**Background**

Steel fabricators weld beams and columns in small lots, and hardly two pieces are alike. An integrator, who fits each installation to one customer's site, needs a robotic arc-welding station for them: an arm that travels along a floor track, with its welding plant and an operator's console.

**Goals**

- MIG/MAG welding at up to 500 A, 60 % duty.
- Seven driven axes, travel included.
- Reach of 2 m from the arm's first axis to the wrist centre, with 6 kg at the tool end.
- At least 3.5 m of usable travel, at 40 m/min.
- With the travel at rest, the arm repeats within ±0.1 mm.
- The station finds each seam itself.
- At least 200 kg of 1.2 mm wire between changes.
- The arm can be taken off on site without cutting or rethreading a cable.

**Constraints**

- Floor strip of 8 m by 1.4 m for the track, everything that travels on it and the supply lines. The arm's own sweep and the console lie outside this strip.
- Mass with full wire at most 2.0 t.
- The floor is 250 mm reinforced concrete, out of level by up to 8 mm. Anchors are allowed.
- The site provides 380 V three-phase, compressed air, shielding gas, a network and a guard-gate circuit.
- Indoor workshop with grinding dust and weld spatter. The control enclosure is to reach IP54.
- Robot safety to ISO 10218, with an emergency stop at the console.
- 60 stations a year.
- Works cost of at most €80,000 for the complete station.

## Design

**What the beam asks of the station**

1. **Move the arm.** A fixed arm would need 3.75 m of reach to cover 3.5 m of travel with 2 m beyond each end. On the track, a 2 m arm does the job. Its links give 150 + 770 + √(200² + 1,070²) = 2,009 mm.

2. **Let the welding plant ride along.** With the plant on the floor, wire would be pushed through a tube spanning the whole travel, and the water-cooled welding cable would flex with every stroke. On the carriage these lines stay short. A spool holds too little wire, so a 250 kg drum rides too. The loaded carriage comes to about 1,035 kg (estimate).

**A bed that stays straight under a leaning arm**

3. **Load.** Half the carriage's weight is 5.1 kN a rail. The outstretched arm leans with about 1.2 kN m, which over rails 560 mm apart adds 2.1 kN. One rail sees about 7 kN.

4. **Section.** Two 140 × 140 × 6 tubes stand on feet every 1,100 mm. With all 7 kN at mid-span, the sag is 7,000 × 1,100³ / (48 × 210,000 × 9.2×10⁶) = 0.10 mm. A 12 mm wall would add about 250 kg and break the 2.0 t limit. A cast bed would need a 6 m pattern, so price decides for welded tube. Only the 20 mm seats under rails and rack are milled.

5. **Drive.** A 40 mm ball screw 6 m long whirls near 150 rev/min, which is 6 m/min at a 40 mm lead. A module 2 rack has no such limit. The 6 N m motor, 15:1 gearbox and 30-tooth pinion push with 6 × 15 / 0.03 × 0.94 = 2,820 N. Carriage and motor rotor together act like about 1,215 kg, so that gives 2.3 m/s², and full speed in 0.3 s. Each size 30 rail block is rated 38.7 kN, so one alone could carry the 7 kN.

6. **Ends of travel.** At 0.667 m/s the carriage holds ½ × 1,035 × 0.667² = 230 J, and with the motor's rotor about 270 J. Two 300 J buffers take it. Limit flags begin 150 mm earlier; at rated force the carriage stops in 96 mm.

7. **Drum overhang.** The drum's centre stands 150 mm beyond the struts. On two 40 × 40 × 3 beams that is 1,285 N × 150 mm / 4,660 mm³ = 41 MPa at rest, where S235 yields at 235 MPa. Starts and stops rock the drum and add to it; the welds' fatigue has yet to be calculated.

**Six joints with a cable through the middle**

8. **Cable inside.** A torch cable outside the forearm would wind round it as J4 rolls ±155°, and catch on flanges. The 26 mm cable therefore runs through J4 (47 mm bore) and J6 (37 mm liner). This calls for hollow strain-wave units, driven by belts from motors set aside; J6's belt reaches it through a shaft and mitre gears.

9. **J1.** A coaxial motor would block the harness. The motor stands aside and drives a hollow cycloidal reducer through a helical pair, 119:1 in all. The pair sits ahead of the reducer, so its 0.12 mm of play shrinks: 0.12 / 84 / 36.75 × 2,009 = 0.08 mm at full reach.

10. **Torque, continuous, against the estimated need (to be tested):**
   - J1: 6 × 119 × 0.8 = 571 N m; no gravity load, only acceleration.
   - J2: 9.5 × 161 × 0.8 = 1,224, limited by the reducer to 1,078; needs 960.
   - J3: 3.2 × 164 × 0.8 = 420, limited to 412; needs 310.
   - J4: 43, the reducer's limit; needs 20.
   - J5: 22; needs 17.
   - J6: 11; needs 2.

11. **Iron low, aluminium far out.** J2 has a tenth in hand. An iron forearm tube alone would add 4.6 kg at 1.2 m, or 54 N m, nearly half that reserve. Base, turret and lower arm are cast iron; elbow, forearm and wrist are A356.

12. **J4's bearing.** Its hollow reducer has no output bearing. Forearm, wrist and tool tilt it with (17 × 0.33 + 4 × 0.76 + 6 × 0.96) × 9.81 = 141 N m at rest, and about twice that as J3 starts or stops. A crossed roller ring of 110 × 135 × 12 stands 24.1 kN × 61 mm = 1,470 N m.

13. **A stop that is spent.** Past ±170° the turret's lug meets a finger on a 20 mm steel plate. Bent through 35°, the finger takes 20 × 36² / 4 × 280 MPa × 0.61 rad = 1.1 kJ, against an estimated 740 J in the arm. A motor still pushing at its peak would add about 0.45 kJ, as J1 turns 47 mm / 182 mm = 0.26 rad while the finger bends: 1,715 N m × 0.26. Together that is 1.19 kJ, slightly too much: before release the drive must cut out on impact, or the finger must grow. The plate is changed after a crash; whether the castings bear the finger's 27 kN is still to be worked out.

**Lines, seams and stops**

14. **Supply.** An energy chain of 200 mm radius, ten times its thickest cable, brings mains, gas, air, safety circuits, the console's network line and the work lead. Three plugs at the arm's base part motors, encoders and welding lines.

15. **Seam finding.** A laser line scanner sits beside the water-cooled torch. Its light passes more than 50 mm outside the torch's neck.

16. **Stopping.** A safety relay first brakes the axes with their motors and ends the arc. After 0.6 s it removes torque and the brakes' supply. A keyed box has a release button for each brake.

**How it is made at 60 a year**

- Frames: sawn tube and laser-cut plate, welded; seats milled and tapped after welding.
- Track covers, cabinet, console: laser-cut sheet, folded where needed.
- Arm links: sand-cast and milled. Dies would not pay back at this volume.
- Harness box, elbow cover, cable horn, pinion guard: sintered nylon, with no mould.
- J1 gears: tempered 42CrMo4, hobbed last on ground bores, so no quench distorts them.
- Bought: servos, reducers, rails, rack, belts, bearings, welding plant, scanner, drives.

**Order of assembly**

1. Weld the bed, mill its seats, level and anchor it; fit rails, rack and blocks.
2. Fit carriage plate, track drive, end plates and covers.
3. Build the arm from the base out; preassemble the J4 drive, tension the belts and thread the harness.
4. Bolt on pedestal, platform, cabinet, mast and plant.
5. Set the arm on four M16 screws and two dowels, plug it in, and fit feeder, torch and scanner.
6. Connect the console and test the stop circuit.

For service, covers and hatch unscrew, and grease is pumped to blocks and rack.

**Check against the brief**

- Welding 500 A at 60 %: power source and torch are rated 500 A, and the arm's connector has two contacts of 300 A; duty to be tested.
- Seven axes: met.
- Reach 2 m: met, 2,009 mm.
- 6 kg: torques suffice by estimate; to be tested.
- Travel 3.5 m: met, 3,879 mm between the controller's limits.
- 40 m/min: met, at 3,183 rev/min of a 6,000 rev/min motor.
- ±0.1 mm: not shown. J1's gear pair alone can give 0.08 mm; the reducers' lost motion and the belts' stretch must be added up before release, then to be tested.
- Seam finding: to be tested.
- Wire: met, 250 kg.
- Arm removal: met; three plugs, an earth screw and the wire tube come off, once the welding wire is drawn back.
- Strip 8 × 1.4 m: met, 7.21 × 1.26 m, from torch cleaner to drum tray at both ends of travel and out to the floor cables.
- Mass 2.0 t: about 1.8 t by estimate; to be weighed.
- Floor 8 mm out of level: met, the jack screws give 10 mm.
- Site supplies: met for mains, air, gas and gate circuit; a transformer feeds the 220 V drives. The site's network has no line of its own and would join at the console's computer, which needs a free port and a cable not yet in the model; to be tested.
- IP54: gasket, filters and grommets are provided; to be tested.
- ISO 10218 and console stop: the stop button is fitted, but robot safety is missed. Only the track and J1 have mechanical stops: after a control fault or with a brake released, J2 or J3 could swing past its range into someone beside the arm. Both must get fixed stops before release; the model lacks them. Still to be worked out are the energy that each joint brings at full speed with the arm's fall added, a part that bends to take it and spares the castings, and a place for that part clear of harness and wire feeder over the whole range. Conformity is to be assessed after that.
- Dust and spatter: covers stand beside the rails, and a fabric sleeve protects the harness; to be tested. Rails and rack lie open from above and still need bellows or a cover band.
- 60 a year: every process chosen works in small lots; shop capacity to be confirmed.
- Cost: not costed; parts and labour have to be priced against the €80,000. Tube bed, sand castings, printed covers and unhardened J1 gears serve it.

Trade-offs I accept:
- J1's teeth are soft, so their wear needs watching. This stays open until their life is calculated; if it falls short, they must be nitrided.
- J2 leans back only 85° before the bowed arm nears the turret.
- J5 also turns J6's shaft, which the controller must correct.

design.py (build123d, millimetres) builds the pieces and their assembly, and ends with product, the parts list, where each made piece names the folder of its shop programs. Its other words: bodies: what moves as one, the first standing still; joins: how the copies of a body hold; joints: a tree, each at 0 in the pose drawn; stops: copies that meet at the end of a range; couples: gears, screws, belts and cables; cables: drawn only; order: each copy with the way it comes from, and how far; show: about six seconds of the product at work; stands: false if it is held, hung or bolted down; mounted: what a wall, door or bench holds; yearly: how many are made in a year; spec: the ratings, loads, sizes and flows of such a product; drives: what moves each axis; tools: tool points with their payload. Part 1 of 7:

FILE: design.py
"""Seven-axis MIG/MAG welding station: a 2 m hollow-wrist arm on a floor track, with its welding plant and console."""
import functools
import math
from bisect import bisect
from collections import namedtuple
from contextlib import contextmanager
from itertools import accumulate

from build123d import *


CUT = Mode.SUBTRACT
FROM_BASE = (Align.CENTER, Align.CENTER, Align.MIN)
WAYS = {"+X": (1, 0, 0), "-X": (-1, 0, 0), "+Y": (0, 1, 0), "-Y": (0, -1, 0), "+Z": (0, 0, 1), "-Z": (0, 0, -1)}
PITCH = {3: 0.5, 4: 0.7, 5: 0.8, 6: 1, 8: 1.25, 10: 1.5, 12: 1.75, 16: 2, 20: 2.5, 22: 1}
TAP_DRILL = {3: 2.5, 4: 3.3, 5: 4.2, 6: 5, 8: 6.8, 10: 8.5, 12: 10.2, 16: 14, 20: 17.5}
CLEAR = {3: 3.4, 4: 4.5, 5: 5.5, 6: 6.6, 8: 9, 10: 11, 12: 13.5, 16: 17.5}
HEAD = {3: 5.5, 4: 7, 5: 8.5, 6: 10, 8: 13, 10: 16, 12: 18, 16: 24}  # ISO 4762
HEX_KEY = {3: 2.5, 4: 3, 5: 4, 6: 5, 8: 6, 10: 8, 12: 10, 16: 14}
BUTTON_HEAD = {4: (7.6, 2.2), 5: (9.5, 2.75), 6: (10.5, 3.3), 10: (17.5, 5.5)}  # ISO 7380
NUT = {6: (10, 5.2), 20: (30, 18)}  # ISO 4032
CLINCH = {4: (5.4, 7.9, 2), 6: (8.7, 11, 4)}  # self-clinching nut: shank, body, height
KEY = {8: (3, 1.2), 14: (5, 2), 19: (6, 2.5), 22: (6, 2.5)}  # DIN 6885: width, and height above the shaft
FIT = 0.03  # a spigot's play in its bore
LEAD = 0.5  # lead-in chamfer
BACKLASH, KEY_PLAY = 0.1, 0.3  # of each gear; over a key
GRIND = 0.15  # stock on a ground seat
DOWELS = {4: ("Diamond pin", 12, 5), 6: ("Dowel pin", 20, 7), 10: ("Large dowel", 24, 10)}  # name, length, how far it stands out
DOWEL_PRESS, DOWEL_SLIP, DOWEL_FREE, DOWEL_SLOT = -0.02, 0.02, 0.25, 2  # a hole against its dowel; a spigot or a first dowel locates, and a dowel in a slot clocks
DIAMOND_SHANK, DIAMOND_LAND, DIAMOND_FLANK = 3, 1, 30  # a diamond pin clocks beside a spigot, and lets their distance stray by 0.08
MILLED_FIT, LIP = 0.1, 0.8  # the play of a milled spigot in a milled bore; how much smaller than its shaft a seal's lip is
OUT_PILOT = 4  # a link's recess reaches so far over its reducer's output
EDGE_BREAK = 0.3  # on the cut edges of plates and panels that a hand meets
MARK_D, MARK_DEPTH = 3, 2  # two such spots line up at each axis's zero


def facing(way, x=0, y=0, z=0):
    """A spot on a face: its z points out of the metal."""
    return Location(Plane((x, y, z), x_dir=WAYS["+Y" if way[1] == "X" else "+X"], z_dir=WAYS[way]))


def ring(spot, circle, count, start=0):
    return [spot * Rot(0, 0, start + 360 * k / count) * Pos(circle / 2, 0) for k in range(count)]


def grid(spot, across, along):
    return [spot * Pos(i * across / 2, j * along / 2) for i in ((-1, 1) if across else (0,)) for j in ((-1, 1) if along else (0,))]


def lifted(spots, height):
    return [spot * Pos(0, 0, height) for spot in spots]


def seen(place, spots):
    """Spots in the coordinates of the piece that stands at place."""
    return [place.inverse() * spot for spot in spots]


def carried(place, spots):
    return [place * spot for spot in spots]


FLIP = Rot(180, 0, 0)

# ---------------------------------------------------------------- bought drives
Servo = namedtuple("Servo", "side circle screw pilot shaft stub length flange watts torque grams")
SERVO_40 = Servo(40, 46, 4, 30, 8, 25, 120, 6, 150, 0.48, 800)
SERVO_60 = Servo(60, 70, 5, 50, 14, 30, 140, 7, 400, 1.27, 1700)
SERVO_100 = Servo(100, 115, 8, 95, 19, 45, 160, 10, 1000, 3.2, 4900)
SERVO_110 = Servo(110, 130, 8, 95, 19, 50, 200, 12, 1800, 6, 7800)
SERVO_130 = Servo(130, 145, 8, 110, 22, 55, 185, 12, 3000, 9.5, 11500)
SERVO_SPLIT = (0.58, 0.82)  # where stator and brake end, as shares of the length
PILOT_H = 3

# Flange on z = 0, output face at z = out, input end at z = -tail. A bore at a motor shaft's size is keyed.
Reducer = namedtuple("Reducer", "od flange circle count screw body depth out out_d out_circle out_count out_screw bore shaft tail in_d in_circle in_screw ratio grams")
CYCLO_100 = Reducer(250, 24, 226, 8, 12, 198, 22, 60, 160, 125, 8, 12, 60, 72, 31, 100, 82, 6, 36.75, 19500)
CYCLO_110 = Reducer(244, 22, 220, 12, 10, 182, 21, 67, 165, 105, 8, 12, 22, 40, 60, 40, 0, 0, 161, 17400)
CYCLO_42 = Reducer(159, 18, 143, 12, 6, 118, 20, 44, 108, 80, 8, 10, 19, 34, 62, 34, 0, 0, 164, 6300)
WAVE_32 = Reducer(147, 11, 132, 12, 5, 115, 32.5, 25, 97, 80, 12, 5, 55, 62, 39.5, 72, 63.5, 4, 50, 2600)  # large-bore series
WAVE_25 = Reducer(115, 9, 102, 12, 4, 90, 27.5, 21, 76, 64, 12, 4, 41, 47, 32.5, 54, 47.5, 3, 50, 1500)  # large-bore series
WAVE_25_FAST = WAVE_25._replace(ratio=30)
UNIT_GAP = 0.3  # between the parts of a bought unit
UNIT_COLLAR = 2


def servo_screws(m, place=Location()):
    """On the face that carries the motor."""
    return ring(place * FLIP, m.circle, 4, 45)


def case_screws(r, place=Location()):
    return ring(place, r.circle, r.count, 180 / r.count)


def output_screws(r, place=Location()):
    return ring(place * Pos(0, 0, r.out), r.out_circle, r.out_count, 180 / r.out_count)


def output_dowel(r, place=Location()):
    """Between two of the output's screws."""
    return ring(place * Pos(0, 0, r.out), r.out_circle, 1, 360 / r.out_count)


def link_dowel(r, place=Location()):
    """The same spot, on the link's face."""
    return [spot * FLIP for spot in output_dowel(r, place)]


def dowel_size(r):
    return 10 if r.out_screw >= 10 else 4


def input_screws(r, place=Location()):
    return ring(place * Pos(0, 0, -r.tail) * FLIP, r.in_circle, 6) if r.in_circle else []


# ---------------------------------------------------------------- track
BED_L = 6000
BEAM, BEAM_WALL, BEAM_Y, BEAM_Z = 140, 6, 277, 48
BEAM_TOP = BEAM_Z + BEAM
CROSS_W, CROSS_H, CROSS_WALL, CROSS_Z = 100, 60, 5, 92
FOOT_X, FOOT_PITCH, FEET = 100, 1100, 6
FOOT_XS = [FOOT_X + k * FOOT_PITCH for k in range(FEET)]
FOOT_W, FOOT_L, FOOT_T, FOOT_EDGE, JACK_Y, JACK_M = 140, 190, 20, 430, 390, 20
PAD_W, PAD_L, PAD_T, PAD_BOSS, JACK_TOP, JACK_HEX = 130, 100, 10, 9, 78, (13, 10)
ANCHORS, ANCHOR_HOLE, ANCHOR_ACCESS = 84, 14, 28  # two M12 anchors a pad; drill and socket reach them through the foot plate
SEAT_L, SEAT_T, SEAT_STEP, SEAT_OUT, SEAT_W, RACK_SEAT_W = 2000, 20, 2, 30, 60, 140
RAIL_Y, RAIL_Z = 280, BEAM_TOP + SEAT_T - SEAT_STEP
RAIL_W, RAIL_H, RAIL_WAIST, RAIL_PITCH, RAIL_SINK, RAIL_END = 28, 26, 20.5, 80, 12, 20  # size 30 profile rail
BLOCK_H, BLOCK_W, BLOCK_L, BLOCK_STEEL, BLOCK_GAP, BLOCK_HOLES, BLOCK_SINK = 45, 60, 97, 70, 6, 40, 9
RACK_MODULE, RACK_SIDE, RACK_Y, RACK_PITCH, RACK_SINK, RACK_SCREW_Y = 2, 24, 180, 125, 7, 193  # RACK_Y is its pitch line
PINION_TEETH, PINION_FACE, PINION_SHAFT = 30, 22, 32
END_T, END_W, END_Z, END_TOP, NOTCH_W, NOTCH_Z = 12, 700, 44, 294, 180, 136
CAP_T, CAP_HOLES, CAP_HOLE_Z, END_M = 12, 80, 160, 10
COVER_L, COVER_T, COVER_Z, COVER_LIP, COVER_PITCH, COVER_HOLE_Z = 1000, 2, 150, 35, 450, 171
BUFFER_D, BUFFER_L, BUFFER_Y, BUFFER_M = 63, 63, 130, 10  # a pair takes the carriage's 270 J in 40 mm, at 7 kN each
STRIKER, STRIKER_L, STRIKER_M, STRIKER_HOLES, STRIKER_SINK = 70, 60, 10, 24, 7  # square blocks under the carriage's ends, which the buffers meet with their whole faces

# ---------------------------------------------------------------- carriage, in the place where it stands
PLATE_X, PLATE_W, PLATE_T, TONGUE_X, TONGUE_W = (745, 2420), 620, 20, 2200, 350
BLOCK_SEAT, BLOCK_SEAT_L, TOP_SEAT, SEAT_MARGIN = 3, 120, 2, 6  # milled into the plate: from below for the blocks, from above for pedestal and drive
PLATE_Z = RAIL_Z + BLOCK_H - BLOCK_SEAT
PLATE_TOP = PLATE_Z + PLATE_T
SEAT_Z = PLATE_TOP - TOP_SEAT
BLOCK_XS = (815, 1440, 2130)
TRAVEL = (BUFFER_L - PLATE_X[0], BED_L - BUFFER_L - PLATE_X[1])
ARM_X = 938
PEDESTAL, PEDESTAL_WALL, FOOTPRINT, FOOT_BOLTS, SOLE_T, CROWN_T, ARM_Z = 240, 8, 340, 280, 18, 22, 592
FOOT_DOWELS = [(100, -150), (-100, 150)]  # under the pedestal and under the arm
DRIVE_X, DRIVE_Y = 1215, RACK_Y - RACK_MODULE * PINION_TEETH / 2
DRIVE_PLATE_X, DRIVE_PLATE_Y, DRIVE_PLATE_T, DRIVE_SLOT = (1130, 1310), (-20, 243), 12, 4
GEARBOX, GEARBOX_CIRCLE, GEARBOX_PILOT, GEARBOX_FLANGE, GEARBOX_AXIS, GEARBOX_NOSE, GEARBOX_RATIO = 120, 140, 110, 12, 90, 90, 15
HATCH_X, HATCH_Y, HATCH_T, HATCH_LAP = (1505, 1760), (-235, 305), 3, 70
RISERS, RISER_D = [(1990, -105), (2090, -105)], 70  # cable holes
HOSE_HOLE, TRUNK_HOLES, WAY_D, PUMP_HOLE, PUMP_HOLE_D = (922, 146), [(1028, 146), (975, 146)], 40, (1445, -180), 24
DUCT_X, DUCT_Y, DUCT_H, DUCT_FLANGE, DUCT_T, DUCT_OUTLET_X, TIE_SLOT = (1070, 2140), (-146, 80), 92, 20, 2, 1560, (6, 20)  # cable duct under the carriage
# The energy chain lies behind the bed. Its radius is ten times its thickest cable, and its upper run carries itself over 2.2 m
CHAIN, CHAIN_LINK, CHAIN_R, CHAIN_BRACKET_L, CHAIN_Y, CHAIN_END = (148, 54), 11, 200, 60, 545, 2670
CHAIN_TRAY, TRAY_L, TRAY_XS, TRAY_Z, OUTRIGGER, CHAIN_DRIVER = (158, 60, 2), 1250, (1760, 3010), BEAM_Z, (60, 390, 10), (70, 160, 15)
ANCHOR_X = CHAIN_END + round(sum(TRAVEL) / 2, -1)
OUTRIGGER_XS = (TRAY_XS[0] + OUTRIGGER[0] / 2, TRAY_XS[1], TRAY_XS[1] + TRAY_L - OUTRIGGER[0] / 2)
# Each end has its own switch and flag, which begins OVERTRAVEL before the buffers: from full speed the drive stops in 50 mm, the brake alone in 120.
# The controller's own limits lie 10 mm short of the flags
LIMIT_SWITCH, LIMIT_XS, LIMIT_Y, FLAG, OVERTRAVEL = (66, 40, 40), (1180, 1468), -215, (200, 24, 10), 150
PINION_GUARD_W, PINION_GUARD_R, PINION_GUARD_Z, PINION_GUARD_EARS, PINION_GUARD_T = 148, 46, 186, 176, 4
FELT_TEETH, FELT_AXLE, FELT_COLLAR, FELT_AXLE_L, FELT_PLAY, GREASE_DROP = 18, 12, 18, 55, 0.3, 8  # a felt pinion greases the drive's pinion, and that the rack
OILER_X, OILER_Y, OILER_Z, OILER_BRACKET_T, OILER_BRACKET_W, OILER_BRACKET_TOP, OILER_FOOT = 1365, -262, 303, 4, 130, 540, 55
TANK, PUMP_BOX = (190, 130, 150), (130, 95, 95)
JUNCTION, JUNCTION_X, JUNCTION_Z = (130, 170, 120), 922, 475
TRANSFORMER, TRANSFORMER_X = (200, 290, 200), 2305
TUBE, TUBE_WALL = 40, 3
CLEANER_Z, CLEANER_KNEE, CLEANER_TILT, CLEANER_POST, CLEANER_FLANGE, CLEANER_FLANGE_T = 440, 402, 30, 222, 85, 10
DECK_X, DECK_W, DECK_T, DECK_TOP, INNER_Y, TRAY_BEAM_END = (1772, 2312), 820, 3, 562, 205, 2760
FRAME_Z = DECK_TOP - DECK_T - TUBE / 2
OUTER_Y = (DECK_W - TUBE) / 2
STAND_END, STAND_SOLE_T, STAND_SOLE_W, PANEL_T, STRUT_ANGLE = 2182, 10, 80, 2, 30
DRUM_X, DRUM_D, DRUM_H, HOOD_H, HOOD_D = 2720, 505, 810, 135, 250
TRAY_D, TRAY_T, RIM_T, RIM_H = 536, 5, 2, 50
MAST_X, MAST_D, MAST_WALL, MAST_TOP, MAST_FOOT, MAST_FOOT_T, MAST_PAD_T, COLLAR_D, COLLAR_T, COLLAR_Z = 2463, 33.7, 3, 2436, 86, 12, 15, 120, 5, 2390
BOOM_X, LOOP_XS, LOOP_R, LOOP_D, LOOP_LEG = (1785, 2488), (1932, 2270), 94, 8, 12
BALANCER_D, BALANCER_W, BALANCER_SWING, BALANCER_CORD = 112, 60, 18, 270
WELDER_X, WELDER_Y, COOLER_H, WELDER_H = (1762, 2385), (52, 372), 273, 505
CABINET_X, CABINET_Y, CABINET_Z, SHEET_T, FRAME_T = (1792, 2345), (-385, 35), (592, 1333), 2, 3
DOOR_Z, DOOR_DEPTH, LATCH_PITCH, LATCH_Z, SKID_X, SKID_H, SKID_L = 707, 25, 340, 1275, (1880, 2255), 30, 400
FAN, FAN_AT, VENT, FILTER, INLET_AT = 120, (-260, 1180), (70, 6), (280, 140, 10), (10, -100)
OUTLET_FILTER, OUTLET_FLOOR, GASKET_W, GASKET_T, DOOR_PLAY = (150, 24), 3, 12, 3, 2  # the shut door stands DOOR_PLAY off the frame, and squeezes its gasket by a third
RECESS_Y, RECESS_Z, RECESS_DEPTH = (-165, -12), (712, 1134), 45
GROMMETS, GROMMET_Z = {-206: 36, -256: 36, -305: 28, -345: 22}, 642
CHASSIS_X, CHASSIS_Z, CHASSIS_DEPTH, CHASSIS_T = (1850, 2335), (620, 1310), 28, 4
BOARD, BOARD_T, BOARD_AT, STANDOFF_H, BRAKE_PITCH = (170, 120), 1.6, (1960, 790), 10, 20
BRAKE_ROW, CALL_ROW, RELEASE_ROW, FEED_AT = -53, 23, 53, (-78, -15)  # its terminals: for the brakes, the drives' contacts, the release buttons and the supply
BOARD_POSTS = [Pos(x, y) for x in (-80, -30, 30, 80) for y in (-55, 55)]
# Units in the controller: width, height, depth, and where their middles lie
MODULES = {"Large drive": ((80, 170, 180), [(1905 + 90 * k, 1160) for k in range(4)]), "Small drive": ((42, 170, 150), [(2245, 1160), (2295, 1160), (2295, 957)]),
           "Motion controller": ((130, 150, 70), [(1930, 965)]), "Power supply": ((60, 125, 115), [(2040, 965)]), "Safety relay": ((45, 100, 115), [(2110, 965)]),
           "Contactor": ((45, 80, 90), [(2168, 1001), (2222, 1001)]), "Welder contactor": ((55, 80, 110), [(2168, 890)]), "Wrist breaker": ((36, 80, 70), [(2218, 890)]),
           "Mains filter": ((50, 110, 70), [(2076, 796)]), "Drive breaker": ((54, 80, 70), [(2132, 779)]),
           "Transformer breaker": ((54, 80, 70), [(2190, 779)]), "Control breaker": ((36, 80, 70), [(2240, 779)]), "Main breaker": ((54, 80, 70), [(2290, 779)])}
MODULE_EAR, STUD_L = 4, 16
TRACK_BATTERY, BATTERY_EARS = (2254, 890), 54
# On the controller's far side: sizes, and the y and z of their middles
ISOLATOR, ISOLATOR_L, ISOLATOR_PLATE, ISOLATOR_AT = 60, 85, 92, (-305, 790)
RELEASE_BOX, RELEASE_AT, RESISTOR_BANK, RESISTOR_AT, GLAND_D = (64, 200, 50), (-300, 980), (170, 300, 70), (-90, 980), 24

Plug = namedtuple("Plug", "body flange holes window top")
SIGNAL_PLUG = Plug((43, 73, 29), 93, (32, 83), (35, 60), 38)  # heavy-duty connector, size 10B, with its cap
TRUNK_PLUG = Plug((43, 93, 29), 113, (32, 103), (35, 82), 81)  # size 16B, with its hood
GLAND_L = 22

# ---------------------------------------------------------------- console, about its own middle plane
CONSOLE_X, CONSOLE_W = -1170, 616
CONSOLE_BACK, CONSOLE_FRONT, CONSOLE_TOP, CONSOLE_BROW = 428, -41, 1526, 213
DESK_Z, DESK_BACK, DESK_FRONT, DESK_DEPTH, CHIN_Z = 1086, 56, -239, 100, 834
LEG_H, LEG_TOP, LEG_TIP = 95, 80, 45
KNOCKOUT, KNOCKOUT_AT = (90, 104), (198, 888)
HATCHWAY_W, HATCHWAY_Z, DOOR_GAP = 556, (127, 807), 3
LOCK_AT, HINGE_D, HINGE_L, HINGE_ZS = (-227, 465), 10, 25, (220, 714)
MONITOR, MONITOR_S, KEYS, KEYS_S, BUTTON_PITCH, BUTTON_HOLE = (522, 312), 278, (400, 86), 68, 79, 22.5
KEYBOARD_SLOT, KEYBOARD, COMPUTER, CONSOLE_WAY = (394, 70), (360, 140, 22), (260, 220, 90), 40

# ---------------------------------------------------------------- arm: x forward, y to its left, z up
SHOULDER, LOWER_ARM, ELBOW_RISE, FOREARM, HAND = (150, 430), 770, 200, 1070, 100
WRIST_BEND = 80
BASE_D, BASE_H, BASE_FLANGE, BASE_DECK, BASE_PAD_X = 334, 265, 25, (153, 175), -172
BASE_TOP_D, BASE_ROOM_D, BASE_HUB_D, DRAIN_D, DRAIN_CIRCLE = 325, 304, 180, 9, 250
# The turret's lug meets the stop plate's finger one degree past the range. A crash bends the finger, which takes 1,050 J in 35 degrees at 27 kN, and the plate is changed
STOP_T, STOP_FINGER, STOP_FINGER_Z, STOP_NOTCH, STOP_M, STOP_HOLES = 20, (36, 16), (144, 226), 100, 12, (104, 76)
BOX_W, BOX_H, BOX_WALL, BOX_L, BOX_Z, BOX_LID_T, BOX_BACK_T = 140, 160, 4, 73, 102, 5, 2
BOX_WINDOW, BOX_WINDOW_R, BOX_WINDOW_Z, PLUG_PITCH, BATTERY_RISE = (70, 54), 12, 84, 44, 60
J1_Z = BASE_DECK[1] + CYCLO_100.out
J1_MODULE, J1_TEETH, J1_FACE, J1_CENTRES, J1_BACKLASH, J1_PAD_Z = 2, (25, 81), 20, 110, (0.08, 0.04), 312  # a helical pair
J1_HELIX = math.degrees(math.acos(J1_MODULE * sum(J1_TEETH) / (2 * J1_CENTRES)))
J1_GEAR_Z = J1_Z + CYCLO_100.tail - 2
GUARD_D, GUARD_BORE, GUARD_FLANGE, GUARD_FLANGE_T, GUARD_CIRCLE, SEAL_D, SEAL_W, SEAL_Z = 56, 50, 84, 5, 72, 72, 8, 290
TURRET_DISC = [(0, J1_Z), (146, J1_Z), (146, 267), (164, 269), (165, 279), (159, 287), (120, 295), (0, 306)]
GEAR_ROOM_D, GEAR_ROOM_TOP, PINION_ROOM_D, PINION_ROOM_Z = 184, 290, 64, 260
J2_Y, J2_MOTOR_Y, J2_RING_D, MOTOR_PAD, PAD_RISE, MOTOR_WALL = -18, 52, 260, 132, 3, 22
LIFTING_CIRCLE, LIFTING_Z = 272, 291  # plugged threads for the transport bracket
J1_PORTS, J2_PORT_X, PORT_M = [(-15, -78), (-15, 78)], 78, 8  # grease in, out and vent
# Lofted bodies. Upright rows: z, x0, x1, y0, y1, fullness, parting.
TURRET_NECK = [(272, -5, 172, -62, 142, 2.6, 0), (296, 5, 186, -50, 138, 2.6, 0), (318, 14, 210, -18, 118, 3, 0), (340, 22, 232, -12, 82, 3.5, 0), (364, 30, 248, -11, 48, 4, 0), (410, 45, 255, -10, 43, 4, 0)]
TURRET_LUG = [(208, 178, 201, -15, 15, 4, 0), (218, 176, 203, -18, 18, 4, 0), (248, 174, 206, -19, 19, 4, 0), (260, 172, 212, -25, 25, 4, 0), (272, 166, 221, -45, 45, 5, 0), (290, 150, 222, -48, 48, 5, 0), (299, 144, 220, -46, 46, 5, 0), (306, 140, 213, -39, 39, 5, 0)]
NECK_POCKET = ((56, 150), (14, 72), (275, 320))
RING_LIP, RING_LIP_Y, DISC_PAD = (50, 105, 14), (-48, 26), ((136, 287), (46, 26), (-40, -76))  # the lip over the J2 reducer: between two angles, and its width
LUG_EYE, LUG_Z = ((188, 240), (-33, 33), (277, 296)), (212, 303)
# Lying rows: x, -z1, -z0, y0, y1, fullness, parting.
TURRET_TAIL = [(-226, -318, -276, -70, 62, 6, 0), (-170, -318, -272, -72, 68, 6, 0), (-100, -318, -272, -70, 68, 6, 0), (-44, -318, -274, -66, 66, 6, 0)]
CLAMP_BOX, CLAMP_BOX_WALL, CONDUIT_D = ((-220, -170), (-72, 46), 52), 3, 36
FITTING_D, FITTING_WALL, FITTING_H, SOCKET_L = 42, 4, 6, 66  # the conduit's end fittings snap into holes in such walls
CONDUIT_SLOT, CONDUIT_Y, CONDUIT_Z = (-60, 40), 14, 252  # the conduit dives through the turret's tail at 45 degrees, and passes under the lower arm
ARM_PARTING, LOWER_FLOOR, UPPER_FLOOR = -108, -105, -96
LOWER_ARM_ROWS = [(-98, -98, 98, -192, -90), (15, -104, 95, -192, -90), (80, -122, 66, -192, -90), (150, -143, 22, -191, -90), (270, -158, -13, -190, -91), (400, -155, -19, -188, -91),
                  (520, -140, -12, -187, -89), (610, -120, 10, -180, -86), (690, -99, 52, -156, -82), (760, -87, 85, -130, -80), (856, -86, 86, -124, -80)]
LOWER_ROOM_ROWS = [(60, -72, 8, -168, -112), (110, -112, 10, -178, -104), (165, -134, 4, -181, -100), (270, -149, -22, -181, -100), (400, -146, -28, -179, -100), (520, -131, -21, -178, -98),
                   (600, -113, -5, -172, -98), (650, -95, 4, -158, -100), (700, -70, 6, -146, -104)]
LOWER_MOUTH = [(0, -75), (53, -53), (75, 0), (49, 58), (-2, 104), (-44, 144), (-84, 150), (-103, 112), (-88, 50), (-77, 0), (-53, -53)]
UPPER_MOUTH = [(0, 836), (48, 816), (66, 770), (44, 712), (-8, 660), (-58, 620), (-94, 640), (-84, 700), (-68, 770), (-48, 816)]
LOWER_HUB_D, UPPER_HUB_D, LOWER_SPOT_D, UPPER_SPOT_D, HUB_EYE, HUB_RECESS = 186, 160, 126, 100, 56, 3
SPOOL_BOSSES, SPOOL_BOSS_D, SPOOL_Y, SPOOL_T = [(-104, 282), (-100, 485)], 34, -196, 5
SPOOL_BRACKET = [(-76, 254), (-79, 510), (-505, 544), (-635, 535), (-714, 476), (-600, 484), (-135, 258)]
SPOOL_AT, SPOOL_SLOT, SPOOL_HUB, SPOOL_COVER = (-292, 446), ((-606, 511), 80, 16), (50, 120, 12), (336, 96)
SPOOL_HUB_CIRCLE = 76
SPOOL_ROOM, SPOOL_PIN = 104, (10, 44.5)  # for a spool S300 of EN ISO 544: 103 wide, bore 50.5, with a hole for the driving pin
J3_Y, J3_MOTOR_Y, J3_RING_D, J3_SHROUD_Y = -32, 40, 186, -73
BARREL_D, BARREL_X, BARREL_FLAT, BARREL_SIDE, BARREL_WALL, BARREL_MOUTH = 176, (66, 215), 56, -80, 9, 110
BARREL_ROWS = [(BARREL_X[0], -76, 82, -88, 80, 3, 0), (110, -81, 88, -92, 84, 3, 0), (170, -86, 88, -91, 87, 2.6, 0), (205, -88, 88, -88, 88, 2.05, 0), (BARREL_X[1] + 10, -88, 88, -88, 88, 2, 0)]
ELBOW_NECK = [(-76, -10, 44, -54, 28, 3, 0), (-62, -10, 96, -60, 32, 3.1, 0), (-35, -10, 138, -64, 34, 3.2, 0), (20, 0, 186, -65, 37, 3.2, 0), (75, 22, 236, -66, 44, 3.2, 0), (125, 58, 268, -68, 50, 3, 0), (175, 84, 262, -66, 48, 3, 0)]
CHIN_TOP, ELBOW_BOSS, ELBOW_BOSS_D, ELBOW_BOSS_Y = 108, (98, -48), 52, (-70, 14)
NECK_ROOM = [(-30, 90, 124, -28, 18, 2.5, 0), (14, 90, 166, -36, 24, 2.6, 0), (56, 80, 194, -42, 30, 2.8, 0), (98, 64, 192, -56, 36, 2.8, 0), (175, 90, 186, -50, 34, 2.8, 0)]
SHELF_X, SHELF_Y, SHELF_Z = (-122, -30), (-56, 34), (76, 100)
ELBOW_WINDOW, ELBOW_WINDOW_AT, ELBOW_WAY_D, TORCH_WAY_D, J3_ROOM_D = (70, 64), (140, 190), 64, 40, 160
TOOLING_D, HUB_TOOLING_D, ELBOW_TOOLING = 10.5, 6.6, [(-100, 72), (116, 0)]
J3_PORT_CIRCLE, J3_PORT_L = 136, 27  # grease in and out
ELBOW_COVER, ELBOW_COVER_AT, ELBOW_COVER_H, SPOUT, SPOUT_D = (132, 150), (144, 184), 30, ((132, -102, 160), (74, -136, 100)), (66, 52)
ROLL_PLATE_T, ROLL_SPIGOT, ROLL_X, ROLL_CIRCLE, ROLL_SINK, LOBE_D, LOBE_Y, ROLL_FLANGE_T = 8, 4, 280, 160, 9, 104, 90, 12
J4_TEETH, J4_BELT, J4_HUB, J4_PULLEY_SINK, J4_PLATE, J4_PLATE_T, J4_SLIDE, LOBE_HOLES = (48, 84), 128, 28, 6, 64, 8, 3, 90  # a toothed belt; the motor's plate slides to tension it
ROLL_ROOM_X = ROLL_X - WAVE_32.depth
# A crossed roller ring carries forearm, wrist and tool. They tilt it with 150 N m at rest and 300 N m as J3 starts or stops; it is rated 760 N m running and 1,470 N m standing
ROLL_BEARING, ROLL_SHOULDERS, ROLL_LIP, ROLL_GAP, SPACER_WEB, SPACER_SPIGOT, HUB_SPIGOT, BEARING_CIRCLE, BEARING_SINK = (110, 135, 12), (117, 127), 4, 1, 5, 2, (66, 3), 162, 5.5
NIP_GAP = 0.3  # the two pieces that nip each of its rings stand so far apart, so that their screws bear on the ring alone
ROLL_BEARING_X = (ROLL_X + WAVE_32.out - 1, ROLL_X + WAVE_32.out - 1 + ROLL_BEARING[2])
TUBE_X = ROLL_BEARING_X[1] + ROLL_LIP + ROLL_GAP + ROLL_FLANGE_T
FORK_X, FOREARM_D, FOREARM_BORE, FOREARM_FLANGE_T, FOREARM_WEB, FOREARM_WAY, FORK_CIRCLE, FORK_DOWELS = 565, 148, 132, 12, 14, 76, 106, 110
CREASE_H, CREASE_SLOPE, CREASE_FADE, NECK_BAND, FORK_BOSS = 2.5, 20, (610, 690), 10, (628, 46, 16, 18)  # a crease runs along both sides, on the moulds' parting; a boss stands on it
# Rows along the forearm: x, y0, y1, z0, z1, fullness (above, below), parting.
FORK_ROWS = [(FORK_X - 10, -74, 74, -74, 74, 2, 0), (620, -74, 74, -74, 73, 2, 0), (680, -80, 70, -84, 70, (2, 2.8), 0), (730, -96, 62, -99, 64, (2, 3.6), 0), (785, -104, 52, -96, 46, (2, 4), 0), (832, -106, 36, -85, 26, (2.2, 4), 0), (872, -108, -12, -76, 16, (2.4, 3.5), 0), (905, -110, -66, -68, 10, 2.5, 0)]
SIDE_ROWS = [(650, -148, -44, -92, 10, (4, 5), 0), (700, -151, -40, -107, 12, (4, 5), 0), (760, -152, -40, -110, 15, (4, 5), 0), (850, -152, -52, -93, 22, (4, 5), 0), (950, -152, -74, -76, 38, 5, 0), (1020, -153, -76, -70, 60, 5, 0), (1062, -154, -76, -69, 68, 5, 0), (1139, -154, -76, -69, 69, 5, 0)]
FORK_WALL, FORK_FACE, FORK_FLOOR, FORK_LEDGE, J5_Y, J5_HUB_D = 7, -120, -104, -95, -73, 130
COVER_WALL, FORK_COVER_WALL, FORK_COVER_GRIP = 3, 4, 12
BELT_POCKET = [(672, -2), (672, -80), (704, -96), (770, -98), (1070, -52), (1118, -30), (1118, 30), (1070, 52), (1030, 46), (950, 22), (850, 8)]
FORK_COVER_RIBS = (90, -90, -90, -90, 90, 0)
FORK_COVER_SCREWS = [(690, 3), (877, -78), (975, -65), (1073, -57), (900, 17), (1126, 0)]
FORK_TOOLING, FORK_TOOLING_D = [(930, -26), (985, -15)], 6.6
BELT_PITCH, BELT_W, PULLEY_TEETH, J5_TEETH, J6_TEETH, J5_BELT, J6_BELT, BELT_SLOPE = 3, 9, 36, 64, 60, 237, 283, 9.5  # HTD 3M
PULLEY_W, PULLEY_HUB, PULLEY_HUB_L, J5_BELT_Y, J6_BELT_Y = 12, 18, 8, -115, -129
J4_STAGE, J5_STAGE, J6_STAGE = J4_TEETH[1] / J4_TEETH[0], J5_TEETH / PULLEY_TEETH, J6_TEETH / PULLEY_TEETH
MOTOR_PLATE, MOTOR_PLATE_CHAMFER, MOTOR_PLATE_T, MOTOR_PLATE_SLOTS, MOTOR_WINDOW = 68, 13, 4, 56, ((-25, 30), (-22, 22))  # each plate covers its window, wherever it is slid
TORCH_WAY_X, TORCH_SLOT_X, FORK_DRAIN, DRAIN_M, DRAIN_L = (740, 900), (790, 940), (735, -17, -99), 8, 6
HORN_WALL, HORN_PLAY, HORN_THROAT, HORN_RISE, WIPER = 2.5, 0.2, (750, 36, 62), 17, (34, 5)  # the throat: where it starts, across, long
WRIST_Y = J5_Y + WAVE_25.out
J6_X = HAND - 10.5 - WAVE_25.out
WRIST_ROWS = [(-46, -45, 45, -46, 40, 3, 0), (4, -46, 46, -47, 43, 3, 0), (36, -53, 53, -53, 52, 2.3, 0), (58, -58, 58, -58, 58, 2, 0), (J6_X + 10, -58, 58, -58, 58, 2, 0)]
WRIST_HUB_D, WRIST_WALL, WRIST_ROOM_D, WRIST_LID_Y, WRIST_LID_D, WRIST_LID_T, WRIST_SLOT, WRIST_SLOT_X = 88, 10, 73, 47, 90, 3, 36, 12
MITRE_MODULE, MITRE_TEETH, MITRE_FACE, MITRE_WEB, MITRE_BACK, SHIM_T = 2, 34, 5, 4, J6_X - WAVE_25.tail, 0.5  # the face is measured along the axis
MITRE_D = MITRE_MODULE * MITRE_TEETH
SLEEVE_D, SLEEVE_FLANGE, SLEEVE_FLANGE_T, SLEEVE_END, BEARING, SHAFT_END = 27, 50, 4, -120, (8, 19, 6), -143  # bearing 698
FLANGE_D, FLANGE_CIRCLE, FLANGE_PILOTS, LINER_D, LINER_BORE = 84, 66, ((55, 2), (45, 5)), 40, 37  # tool flange of hollow welding wrists: 55 H7, 45 H7, six M4, dowel 4
ROLL_LINER, ROLL_SEAL = (50, 47, 70, 3, 122), (62, 7)  # outside, bore, flange, its thickness, length; the seal that runs on it
BAFFLE_X, LID_FLOOR, LID_PLAY, LID_PILOT, LID_RECESS, WRIST_SEAL = (17, 26), 27, 0.1, 8, (26, 4.5), (47, 4)  # the lid's plug walls the gears off from the cable's slot
# The torch cable is 1,350 long. What J5 needs at the ends of its range stands in a bow over the wrist, and no bend is under three diameters
TORCH_BOW, TORCH_BEND, BUSH = (792, 272), 95, (31, 8, 1.5)  # the bow's corners, on the forearm and behind J5; the bush in the wrist liner's mouth
WRIST_PORT_X, WRIST_PORT_Z, TORCH_CABLE_D, TORCH_FLANGE, TORCH_PILOT = 33, 52, 26, (76, 6), (38, 3)
ADAPTER_T, ADAPTER_REACH, SENSOR_POST, SENSOR_BOX = 10, 64, ((-20, 68), 32, 76), ((68, 182), (68, 180), 80)
TORCH_LINE, TORCH_BODY_D, TORCH_NECK_D = [(16, -8), (500, 98), (622, -15)], 38, 22
FEEDER_X, FEEDER_Y, FEEDER_Z, CHANNEL_X, CHANNEL_T, CHANNEL_H = (-338, -50), (-64, 46), (116, 290), (-342, -48), 4, 24
CHANNEL_HOLES = (7, 42, 4.5, 17.5)  # along each flange: how many, pitch, diameter, and how far down

# ---------------------------------------------------------------- places
SIDES = (1, -1)
ARM = Pos(ARM_X, 0, ARM_Z) * Rot(0, 0, -90)
LOWER = ARM * Pos(SHOULDER[0], 0, SHOULDER[1])
ELBOW = LOWER * Pos(0, 0, LOWER_ARM)
FORE = ELBOW * Pos(0, 0, ELBOW_RISE)
WRIST = FORE * Pos(FOREARM, 0, 0) * Rot(0, WRIST_BEND, 0)
TOOL = WRIST * Pos(HAND, 0, 0)
UPRIGHT, LYING = Plane((0, 0, 0), x_dir=(0, 0, 1), z_dir=(0, 1, 0)), Plane((0, 0, 0), x_dir=(1, 0, 0), z_dir=(0, 1, 0))

J1_UNIT, J1_MOTOR = facing("-Z", z=J1_Z), facing("-Z", -J1_CENTRES, 0, J1_PAD_Z) * Rot(0, 0, -90)
J2_UNIT, J2_MOTOR = (facing("-Y", SHOULDER[0], y, SHOULDER[1]) * Rot(0, 0, 180) for y in (J2_Y, J2_MOTOR_Y))
J3_UNIT, J3_MOTOR = (facing("-Y", 0, y, 0) * Rot(0, 0, 180) for y in (J3_Y, J3_MOTOR_Y))
J4_UNIT, J5_UNIT, J6_UNIT = facing("+X", ROLL_X), facing("+Y", FOREARM, J5_Y), facing("+X", J6_X)
LOWER_HUB_Y, UPPER_HUB_Y = J2_Y - CYCLO_110.out, J3_Y - CYCLO_42.out
BELT_LINE = facing("-Y", FOREARM, FORK_FLOOR) * Rot(0, 0, 180 + BELT_SLOPE)  # x runs from J5 back to the motors


def belt_centres(teeth, first, second):
    step, free = (first - second) * BELT_PITCH / (2 * math.pi), (teeth - (first + second) / 2) * BELT_PITCH
    return (free + math.sqrt(free ** 2 - 8 * step ** 2)) / 4


J4_CENTRES = belt_centres(J4_BELT, *J4_TEETH)
J4_MOTOR, J4_BELT_AT = facing("+X", BARREL_X[1] - J4_PLATE_T, J4_CENTRES), facing("+X", ROLL_X - WAVE_32.tail - PULLEY_W / 2)
J5_CENTRES, J6_CENTRES = belt_centres(J5_BELT, J5_TEETH, PULLEY_TEETH), belt_centres(J6_BELT, J6_TEETH, PULLEY_TEETH)
J5_MOTOR, J6_MOTOR = BELT_LINE * Pos(J5_CENTRES, 0), BELT_LINE * Pos(J6_CENTRES, 0)
GEARBOX_AT = Pos(DRIVE_X, DRIVE_Y, SEAT_Z + DRIVE_PLATE_T)
TRACK_MOTOR = GEARBOX_AT * facing("-Y", 0, GEARBOX_NOSE, GEARBOX_AXIS) * Rot(0, 0, 180)
CLEANER_AT = Pos(CLEANER_KNEE, 0, CLEANER_Z) * Rot(0, -CLEANER_TILT, 0)
CONSOLE = Pos(CONSOLE_X, 0, 0)
SLOPE = Pos(0, DESK_BACK, DESK_Z) * Rot(math.degrees(math.atan2(CONSOLE_TOP - DESK_Z, CONSOLE_BROW - DESK_BACK)), 0, 0)  # y runs up the sloped panel


def middle(span):
    return (span[0] + span[1]) / 2


def size(span):
    return span[1] - span[0]


def both(width, about=0):
    return about - width / 2, about + width / 2


# ---------------------------------------------------------------- hole patterns that two pieces share
PLATE_AT, PEDESTAL_AT = Pos(PLATE_X[0], 0, PLATE_Z), Pos(ARM_X, 0, SEAT_Z + SOLE_T)
BLOCK_AT = [Pos(x, s * RAIL_Y, RAIL_Z) for x in BLOCK_XS for s in SIDES]
BLOCK_SCREWS = grid(Pos(0, 0, BLOCK_H), BLOCK_HOLES, BLOCK_HOLES)
SOLE_SCREWS = grid(Pos(ARM_X, 0, SEAT_Z), FOOT_BOLTS, FOOT_BOLTS)
SOLE_PINS, CROWN_PINS = ([Pos(ARM_X + x, y, z) for x, y in FOOT_DOWELS] for z in (SEAT_Z, ARM_Z))
WAYS_UP = [Pos(*at, SEAT_Z) for at in (HOSE_HOLE, *TRUNK_HOLES)]
DUCT_AT = Pos(middle(DUCT_X), middle(DUCT_Y), PLATE_Z)
DUCT_SCREWS = [DUCT_AT * Pos(x, s * (size(DUCT_Y) + DUCT_FLANGE + DUCT_T) / 2) * FLIP for x in (-500, -250, 250, 500) for s in SIDES]
DUCT_OUTLET = facing("-Y", DUCT_OUTLET_X, DUCT_Y[0], PLATE_Z - DUCT_H / 2)
DRIVE_PLATE_SCREWS = [Pos(x, y, SEAT_Z) for x in (DRIVE_PLATE_X[0] + 20, DRIVE_PLATE_X[1] - 20) for y in (DRIVE_PLATE_Y[0] + 22, 62, DRIVE_PLATE_Y[1] - 22)]
GEARBOX_SCREWS = ring(GEARBOX_AT, GEARBOX_CIRCLE, 4, 45)
HATCH_SCREWS = grid(Pos(middle(HATCH_X), middle(HATCH_Y), PLATE_TOP), size(HATCH_X) - 30, size(HATCH_Y) - 30)
OILER_FOOT_SCREWS = grid(Pos(OILER_X - 15, OILER_Y + 38, PLATE_TOP), 60, 0)
OILER_SCREWS = grid(facing("+Y", OILER_X, OILER_Y, OILER_Z + TANK[2] + 40), 80, 0)
STAND_SOLE_AT = [Pos(middle((DECK_X[0], STAND_END)), s * (INNER_Y - 15), PLATE_TOP) * Rot(0, 0, 90 - 90 * s) for s in SIDES]
STAND_SOLE_SCREWS = [Pos(x, -25, 0) for x in (-110, 0, 110)]
TRANSFORMER_SCREWS = grid(Pos(TRANSFORMER_X, 0, PLATE_TOP), TRANSFORMER[0] - 40, TRANSFORMER[1] + 24)
CLEANER_ARM_SCREWS = grid(facing("-X", ARM_X - PEDESTAL / 2, 0, CLEANER_Z), CLEANER_FLANGE - 21, CLEANER_FLANGE - 21)
CLEANER_SCREWS = [facing("+Y", 0, TUBE / 2, CLEANER_POST - z) for z in (18, 48)]
REGULATOR_SCREWS = [facing("+Y", 0, TUBE / 2, z) for z in (100, 140)]
JUNCTION_SCREWS = grid(facing("+Y", JUNCTION_X, PEDESTAL / 2, JUNCTION_Z), JUNCTION[0] + 20, 0)
SKID_AT = [Pos(x, middle(CABINET_Y) + 5, DECK_TOP) for x in SKID_X]
SKID_SCREWS = [at * Pos(0, y, 0) * FLIP for at in SKID_AT for y in (-150, 110)]
COOLER_SCREWS = grid(facing("-Z", middle(DECK_X), middle(WELDER_Y), DECK_TOP), 280, 220)
MAST_AT = Pos(MAST_X, -INNER_Y, FRAME_Z + TUBE / 2 + MAST_PAD_T)
MAST_SCREWS = grid(MAST_AT, MAST_FOOT - 26, 0)
LATCHES = grid(facing("-Y", middle(CABINET_X), CABINET_Y[0], LATCH_Z), LATCH_PITCH, 0)
DOOR_SCREWS = grid(facing("-Z", middle(CABINET_X), CABINET_Y[0] - DOOR_DEPTH / 2 + 2, DOOR_Z), LATCH_PITCH, 0)
CHASSIS_Y = CABINET_Y[1] - SHEET_T - CHASSIS_DEPTH
LIMIT_AT = [Pos(x, LIMIT_Y, PLATE_Z) for x in LIMIT_XS]
SWITCH_SCREWS = grid(Location(), 44, 0)
LIMIT_SCREWS = [at * spot for at in LIMIT_AT for spot in SWITCH_SCREWS]
PINION_GUARD_AT = Pos(DRIVE_X, DRIVE_Y, PLATE_Z)
PINION_GUARD_SCREWS = grid(PINION_GUARD_AT * Pos(0, -20) * FLIP, PINION_GUARD_EARS, 0)
FELT_AT = Pos(DRIVE_X - RACK_MODULE * (PINION_TEETH + FELT_TEETH) / 2, DRIVE_Y, PINION_GUARD_Z + PINION_GUARD_T)
FELT_Z, FELT_INLET = RAIL_Z + 1 - FELT_AT.position.Z, facing("+Y", 0, FELT_COLLAR / 2, PLATE_Z - GREASE_DROP - FELT_AT.position.Z)
STRIKER_AT = [Pos(x, s * BUFFER_Y, PLATE_Z) * FLIP for x in (PLATE_X[0] + STRIKER_L / 2, PLATE_X[1] - STRIKER_L / 2) for s in SIDES]
STRIKER_SCREWS = grid(Location(), 0, STRIKER_HOLES)
CHAIN_DRIVER_AT = Pos(CHAIN_END + CHAIN_BRACKET_L / 2, CHAIN_Y, FRAME_Z - TUBE / 2 - CHAIN_DRIVER[2])
CHAIN_ENDS = Pos(ANCHOR_X, CHAIN_Y, TRAY_Z + CHAIN_TRAY[2]), CHAIN_DRIVER_AT * facing("-Z", -CHAIN_BRACKET_L / 2)
CHAIN_SCREWS = grid(Pos(CHAIN_BRACKET_L / 2, 0), 0, 88)
# Earth points, left bare of paint
CHASSIS_EARTHS = [facing("-Y", 1900 + 60 * k, CHASSIS_Y, 680) for k in range(4)]
DOOR_EARTH = Pos(middle(CABINET_X) + 80, CABINET_Y[0] - DOOR_DEPTH / 2 - 1, DOOR_Z + SHEET_T)
CARRIAGE_EARTH, BED_EARTH, BASE_EARTH = Pos(2040, 40, PLATE_TOP), Pos(FOOT_XS[3], 20, CROSS_Z + CROSS_H / 2), Pos(-150, 100, BASE_FLANGE) * Rot(0, 0, 180)

MODULE_AT = {name: [facing("-Y", x, CHASSIS_Y, z) for x, z in spots] for name, (_, spots) in MODULES.items()}
BOARD_PLACE = facing("-Y", BOARD_AT[0], CHASSIS_Y, BOARD_AT[1])
TRACK_BATTERY_AT = facing("-Y", TRACK_BATTERY[0], CHASSIS_Y, TRACK_BATTERY[1])
BATTERY_SCREWS = grid(Location(), 0, BATTERY_EARS)
ISOLATOR_PLACE, RELEASE_PLACE, RESISTOR_PLACE = (facing("+X", CABINET_X[1], *at) for at in (ISOLATOR_AT, RELEASE_AT, RESISTOR_AT))
ISOLATOR_SCREWS = grid(Location(), ISOLATOR_PLATE - 14, ISOLATOR_PLATE - 14)
RELEASE_SCREWS, RESISTOR_SCREWS = grid(Location(), 0, RELEASE_BOX[1] + 14), grid(Location(), RESISTOR_BANK[0] - 40, RESISTOR_BANK[1] + 14)
RELEASE_GLAND, RESISTOR_GLAND = Pos(0, 30 - RELEASE_BOX[1] / 2), Pos(40 - RESISTOR_BANK[0] / 2, 16 - RESISTOR_BANK[1] / 2)
SIDE_SCREWS = carried(ISOLATOR_PLACE, ISOLATOR_SCREWS) + carried(RELEASE_PLACE, RELEASE_SCREWS) + carried(RESISTOR_PLACE, RESISTOR_SCREWS)
PANEL_PLUGS = [facing("-X", CABINET_X[0] + RECESS_DEPTH, middle(RECESS_Y), middle(RECESS_Z) + z) for z in (-135, 0, 135)]
PAD_AT, WINDOW_AT = (facing("-X", BASE_PAD_X, 0, z) for z in (BOX_Z, BOX_WINDOW_Z))
BOX_SCREWS, STOP_SCREWS = grid(PAD_AT, BOX_W - 18, BOX_H - 18), grid(WINDOW_AT, *STOP_HOLES)
STOP_AT, BOX_BACK_AT, BOX_AT = facing("-X", BASE_PAD_X) * Rot(0, 0, 180), PAD_AT * Pos(0, 0, STOP_T), PAD_AT * Pos(0, 0, STOP_T + BOX_BACK_T)
LID_AT = BOX_AT * Pos(0, 0, BOX_L + BOX_LID_T)
BASE_PLUGS, WELD_PLUG = grid(LID_AT, 2 * PLUG_PITCH, 0), LID_AT
BATTERY_AT = LID_AT * Pos(0, -BATTERY_RISE, -BOX_LID_T) * FLIP * Rot(0, 0, 90)
FAN_PLACE, OUTLET_AT = facing("-X", CABINET_X[1] - SHEET_T, *FAN_AT), facing("+X", CABINET_X[1], *FAN_AT)
FAN_SCREWS = grid(FAN_PLACE * FLIP, FAN - 15, FAN - 15)
GUARD_SCREWS = ring(facing("-Z", z=BASE_DECK[0]), GUARD_CIRCLE, 3)
J3_PORT_AT = ring(J3_MOTOR * FLIP, J3_PORT_CIRCLE, 2, 90)
WRIST_PORTS = [facing(way, WRIST_PORT_X, 0, s * WRIST_PORT_Z) for way, s in (("+Z", 1), ("-Z", -1))]
# Zero marks, each in its link's frame. Those of J2, J5 and J6 line up with the mark on the reducer's case.
BASE_MARK, TURRET_MARK = facing("+Y", 0, BASE_TOP_D / 2, BASE_H - 6), facing("+Y", 0, TURRET_DISC[3][0], BASE_H + 9)
LOWER_MARKS = [facing("-X", 1 - LOWER_HUB_D / 2, LOWER_HUB_Y, 0), facing("-X", 1 - UPPER_HUB_D / 2, UPPER_HUB_Y - 1, LOWER_ARM)]
ELBOW_MARK = facing("-X", 2 - J3_RING_D / 2, J3_SHROUD_Y + 7, 0)
ROLL_MARKS = [facing("-Z", TUBE_X - ROLL_FLANGE_T + x, 0, -BARREL_D / 2) for x in (-7, 6)]
WRIST_MARK, FLANGE_MARK = facing("-X", -WRIST_HUB_D / 2, WRIST_Y, 0), facing("+X", FLANGE_D / 2, 0, -10)
J1_PORT_AT = [Pos(x, y, GEAR_ROOM_TOP + 8.5) for x, y in J1_PORTS]
LIFTING_AT = [spot for turn in (120, 240, 300) for spot in ring(Pos(0, 0, LIFTING_Z), LIFTING_CIRCLE, 1, turn)]
J2_PORT_AT = ring(facing("+Y", SHOULDER[0], J2_MOTOR_Y - PAD_RISE, SHOULDER[1]), 2 * J2_PORT_X, 4, 180)[:3]
CLAMP_BOX_SCREWS = [Pos(CLAMP_BOX[0][0] + 10, CLAMP_BOX[1][0] + 8.5, J1_PAD_Z), Pos(CLAMP_BOX[0][1] + 9, CLAMP_BOX[1][1] + 14, J1_PAD_Z)]
SPOOL_SCREWS = [facing("-Y", x, SPOOL_Y, z) for x, z in SPOOL_BOSSES]
SPOOL_HUB_AT = facing("-Y", SPOOL_AT[0], SPOOL_Y - SPOOL_T, SPOOL_AT[1])
SPOOL_HUB_SCREWS = ring(FLIP, SPOOL_HUB_CIRCLE, 3)
SHELF_SCREWS = grid(Pos(-86, middle(SHELF_Y), SHELF_Z[1]), 44, 56)
FEEDER_SCREWS = grid(facing("-Z", middle(FEEDER_X) - 40, middle(FEEDER_Y), FEEDER_Z[0] - 12), 150, 70)
# Plugs of current, water, control, gas and scanner, and their diameters
FEEDER_PLUGS = [(facing("+X", FEEDER_X[1], -12, ELBOW_RISE - 40), 24), *((facing("+X", FEEDER_X[1], -42, ELBOW_RISE + 14 * k - 28), 12) for k in range(4))]
FEEDER_PLUG_L = 18
ELBOW_COVER_SCREWS = [facing("-Y", x, BARREL_SIDE, z) for x, z in ((190, 230), (190, 160), (94, 230))]
ROLL_SCREWS = [spot for turn in (60, 105, 150, 210, 255, 300) for spot in ring(facing("+X", BARREL_X[1]), ROLL_CIRCLE, 1, turn)]
LOBE_SCREWS = grid(facing("-X", BARREL_X[1] + ROLL_PLATE_T, J4_CENTRES), 0, LOBE_HOLES)
ROLL_PINS = [spot for turn in (82, 278) for spot in ring(facing("+X", BARREL_X[1]), ROLL_CIRCLE, 1, turn)]
BEARING_SCREWS = [spot for turn in (0, 38, 82, 128, 180, 232, 278, 322) for spot in ring(J4_UNIT, BEARING_CIRCLE, 1, turn)]  # between the roll housing's own screws
LINER_SCREWS = ring(facing("+X", TUBE_X + 3), ROLL_LINER[2] - 9, 3)
CLIP_AT = facing("+X", TUBE_X + 3, 0, -55) * Rot(0, 0, 90)
TUBE_SCREWS = ring(facing("+X", TUBE_X), ROLL_CIRCLE + 2, 6, 30)
FORK_SCREWS = ring(facing("-X", FORK_X), FORK_CIRCLE, 8, 22.5)
FORK_PINS = ring(facing("-X", FORK_X), FORK_DOWELS, 2, 90)
PLATE_SLOTS = grid(Location(), 0, MOTOR_PLATE_SLOTS)
FORK_COVER_SPOTS = [facing("-Y", x, FORK_FACE, z) for x, z in FORK_COVER_SCREWS]
FORK_DRAIN_AT, WIPER_AT = facing("-Z", *FORK_DRAIN), facing("-X", TORCH_WAY_X[0])
WRIST_LID_SCREWS = ring(facing("+Y", 0, WRIST_LID_Y), WRIST_LID_D - 9, 4, 45)
TOOL_SCREWS = ring(facing("+X"), FLANGE_CIRCLE, 6)
TOOL_PIN, TORCH_PIN = ring(Location(), FLANGE_CIRCLE, 1, 90), ring(Pos(0, 0, ADAPTER_T), FLANGE_CIRCLE, 1, 270)
POST_SCREWS = [facing("+Z", ADAPTER_T / 2, y, ADAPTER_REACH) for y in (-12, 12)]
SENSOR_SCREWS = [facing("-X", SENSOR_POST[0][1], y, ADAPTER_REACH + SENSOR_POST[1] / 2) for y in (-29, 29)]
MONITOR_AT, KEYS_AT = SLOPE * Pos(0, MONITOR_S), SLOPE * Pos(0, KEYS_S)
MONITOR_SCREWS, KEYS_SCREWS = grid(MONITOR_AT, MONITOR[0] - 14, MONITOR[1] - 14), grid(KEYS_AT, KEYS[0] - 16, 0)
BUTTONS = [Pos(k * BUTTON_PITCH, 4) for k in range(-2, 3)]
COMPUTER_AT = Pos(0, 220, LEG_H + 10 + SHEET_T)
COMPUTER_SCREWS = grid(COMPUTER_AT, COMPUTER[0] + 20, 0)
CONSOLE_WAY_AT = COMPUTER_AT * Pos(220, 134)


def plug_screws(kind, plugs):
    return [spot for plug in plugs for spot in grid(plug, *kind.holes)]


def module_screws(name):
    return grid(Location(), 0, MODULES[name][0][1] + 14)


# ---------------------------------------------------------------- features
def block(x, y, z, r=0, along=Axis.Z, mode=Mode.ADD, at=Location()):
    """A block between two x, two y and two z; r rounds the edges that run along an axis."""
    with BuildPart() as piece:
        with Locations((middle(x), middle(y), middle(z))):
            Box(abs(size(x)), abs(size(y)), abs(size(z)))
        if r:
            fillet(piece.edges().filter_by(along) if along else piece.edges(), r)
    add(at * piece.part, mode=mode)


def rod(spots, d, low, high, mode=Mode.ADD):
    """A cylinder along the z of each spot."""
    with Locations(*lifted(spots if isinstance(spots, list) else [spots], min(low, high))):
        Cylinder(d / 2, abs(high - low), align=FROM_BASE, mode=mode)


def spun(profile, spot=Location(), mode=Mode.ADD):
    """An outline of (radius, height) revolved about the spot's z."""
    with BuildSketch(Plane(spot * Location(Plane.XZ))) as outline:
        Polygon(*profile, align=None)
    revolve(outline.sketch, Axis(spot), mode=mode)


def drill(spots, d, depth):
    rod(spots, d, -depth, 0, CUT)


def clear(spots, m, grip, sink=0):
    """Clearance holes through the grip that lies on the spots; sink counterbores the heads."""
    rod(spots, CLEAR[m], 0, grip, CUT)
    if sink:
        rod(spots, CLEAR[m] + HEAD[m] - m, grip - sink, grip + 20, CUT)


def tap(spots, m, depth):
    """Blind threads, with the tap drill three pitches deeper."""
    drill(spots, m, depth)
    drill(spots, TAP_DRILL[m], depth + 3 * PITCH[m])


def bore(spot, d, depth):
    """A seat with its lead-in."""
    spun([(0, -depth), (d / 2, -depth), (d / 2, -LEAD), (d / 2 + LEAD, 0), (0, 0)], spot, CUT)


def dowel_depth(d):
    _, length, out = DOWELS[d]
    return length - out + 2


def dowel_seats(spots, d, depth=0):
    """Reamed holes that dowels are pressed into."""
    drill(spots, d + DOWEL_PRESS, depth or dowel_depth(d))


def dowel_slot(spot, toward, d, depth):
    """It clocks; it points toward the dowel or spigot that locates, so that their distance may stray."""
    with BuildSketch(Plane(spot.position, x_dir=toward.position - spot.position, z_dir=Plane(spot).z_dir)) as slot:
        SlotCenterToCenter(DOWEL_SLOT, d + DOWEL_SLIP)
    extrude(slot.sketch, -depth, mode=CUT)


def dowel_holes(spots, d, depth):
    """A hole that locates, and a slot toward it that clocks."""
    first, second = spots
    drill(first, d + DOWEL_SLIP, depth)
    dowel_slot(second, first, d, depth)


def flipped(spots):
    return [spot * FLIP for spot in spots]


def mark(spots):
    rod(spots, MARK_D, -MARK_DEPTH, 2, CUT)


def shave(spot, stock, across, along, cast=False, mode=CUT):
    """Cuts a face at the spot. As cast, or with machining stock on it, it has a ridge along the spot's x, the parting, for draft."""
    rise = 0.02 * across / 2 if stock or cast else 0
    with BuildSketch(Plane(spot * Pos(along[0], 0) * Location(Plane.YZ))) as outline:
        Polygon((-across / 2, stock), (0, stock + rise), (across / 2, stock), (across / 2, 200), (-across / 2, 200), align=None)
    extrude(outline.sketch, size(along), dir=Plane(spot).x_dir, mode=mode)


def tube_section(w, h, wall):
    with BuildSketch() as section_:
        RectangleRounded(w, h, 2 * wall)
        RectangleRounded(w - 2 * wall, h - 2 * wall, wall, mode=CUT)
    return section_.sketch


def folded(line, t):
    """The section of sheet t thick that lies left of the line, bent with an inside radius t."""
    ways = [(Vector(b) - Vector(a)).normalized() for a, b in zip(line, line[1:])]
    lefts = [Vector(-w.Y, w.X) for w in ways]
    other = [Vector(p) + (a + b) * (t / (1 + a.dot(b))) for p, a, b in zip(line, lefts[:1] + lefts, lefts + lefts[-1:])]
    with BuildSketch() as section_:
        add(Face(Wire.make_polygon([*other, *map(Vector, line[::-1])][::-1])))
        for k, (a, b) in enumerate(zip(ways, ways[1:]), 1):
            inner, outer = (other[k], line[k]) if a.cross(b).Z > 0 else (line[k], other[k])
            for corner, radius in ((inner, t), (outer, 2 * t)):
                fillet(section_.vertices().sort_by_distance(corner)[0], radius)
    return section_.sketch


def folded_channel(w, length, depth):
    """A sheet on z = 0 with two flanges folded up along y."""
    extrude(Plane.XZ * folded([(-w / 2, depth), (-w / 2, 0), (w / 2, 0), (w / 2, depth)], SHEET_T), length / 2, both=True)


def brush_flat(sheet, edge):
    """Breaks the cut edges on both faces of a flat piece; with no edge, it stays as the laser leaves it."""
    if edge:
        chamfer(sheet.edges().filter_by(Axis.Z, reverse=True), edge)


def brush_folded(sheet, t, edge):
    """The same on a folded piece: its square edges, but for those that run across the thickness."""
    if edge:
        normals = {}
        for face in sheet.faces():
            for rim in face.edges():
                normals.setdefault(rim, []).append(face.normal_at(rim @ 0.5))
        chamfer([rim for rim, (a, b) in normals.items() if a.get_angle(b) > 45 and abs(rim.length - t) > 0.01], edge)
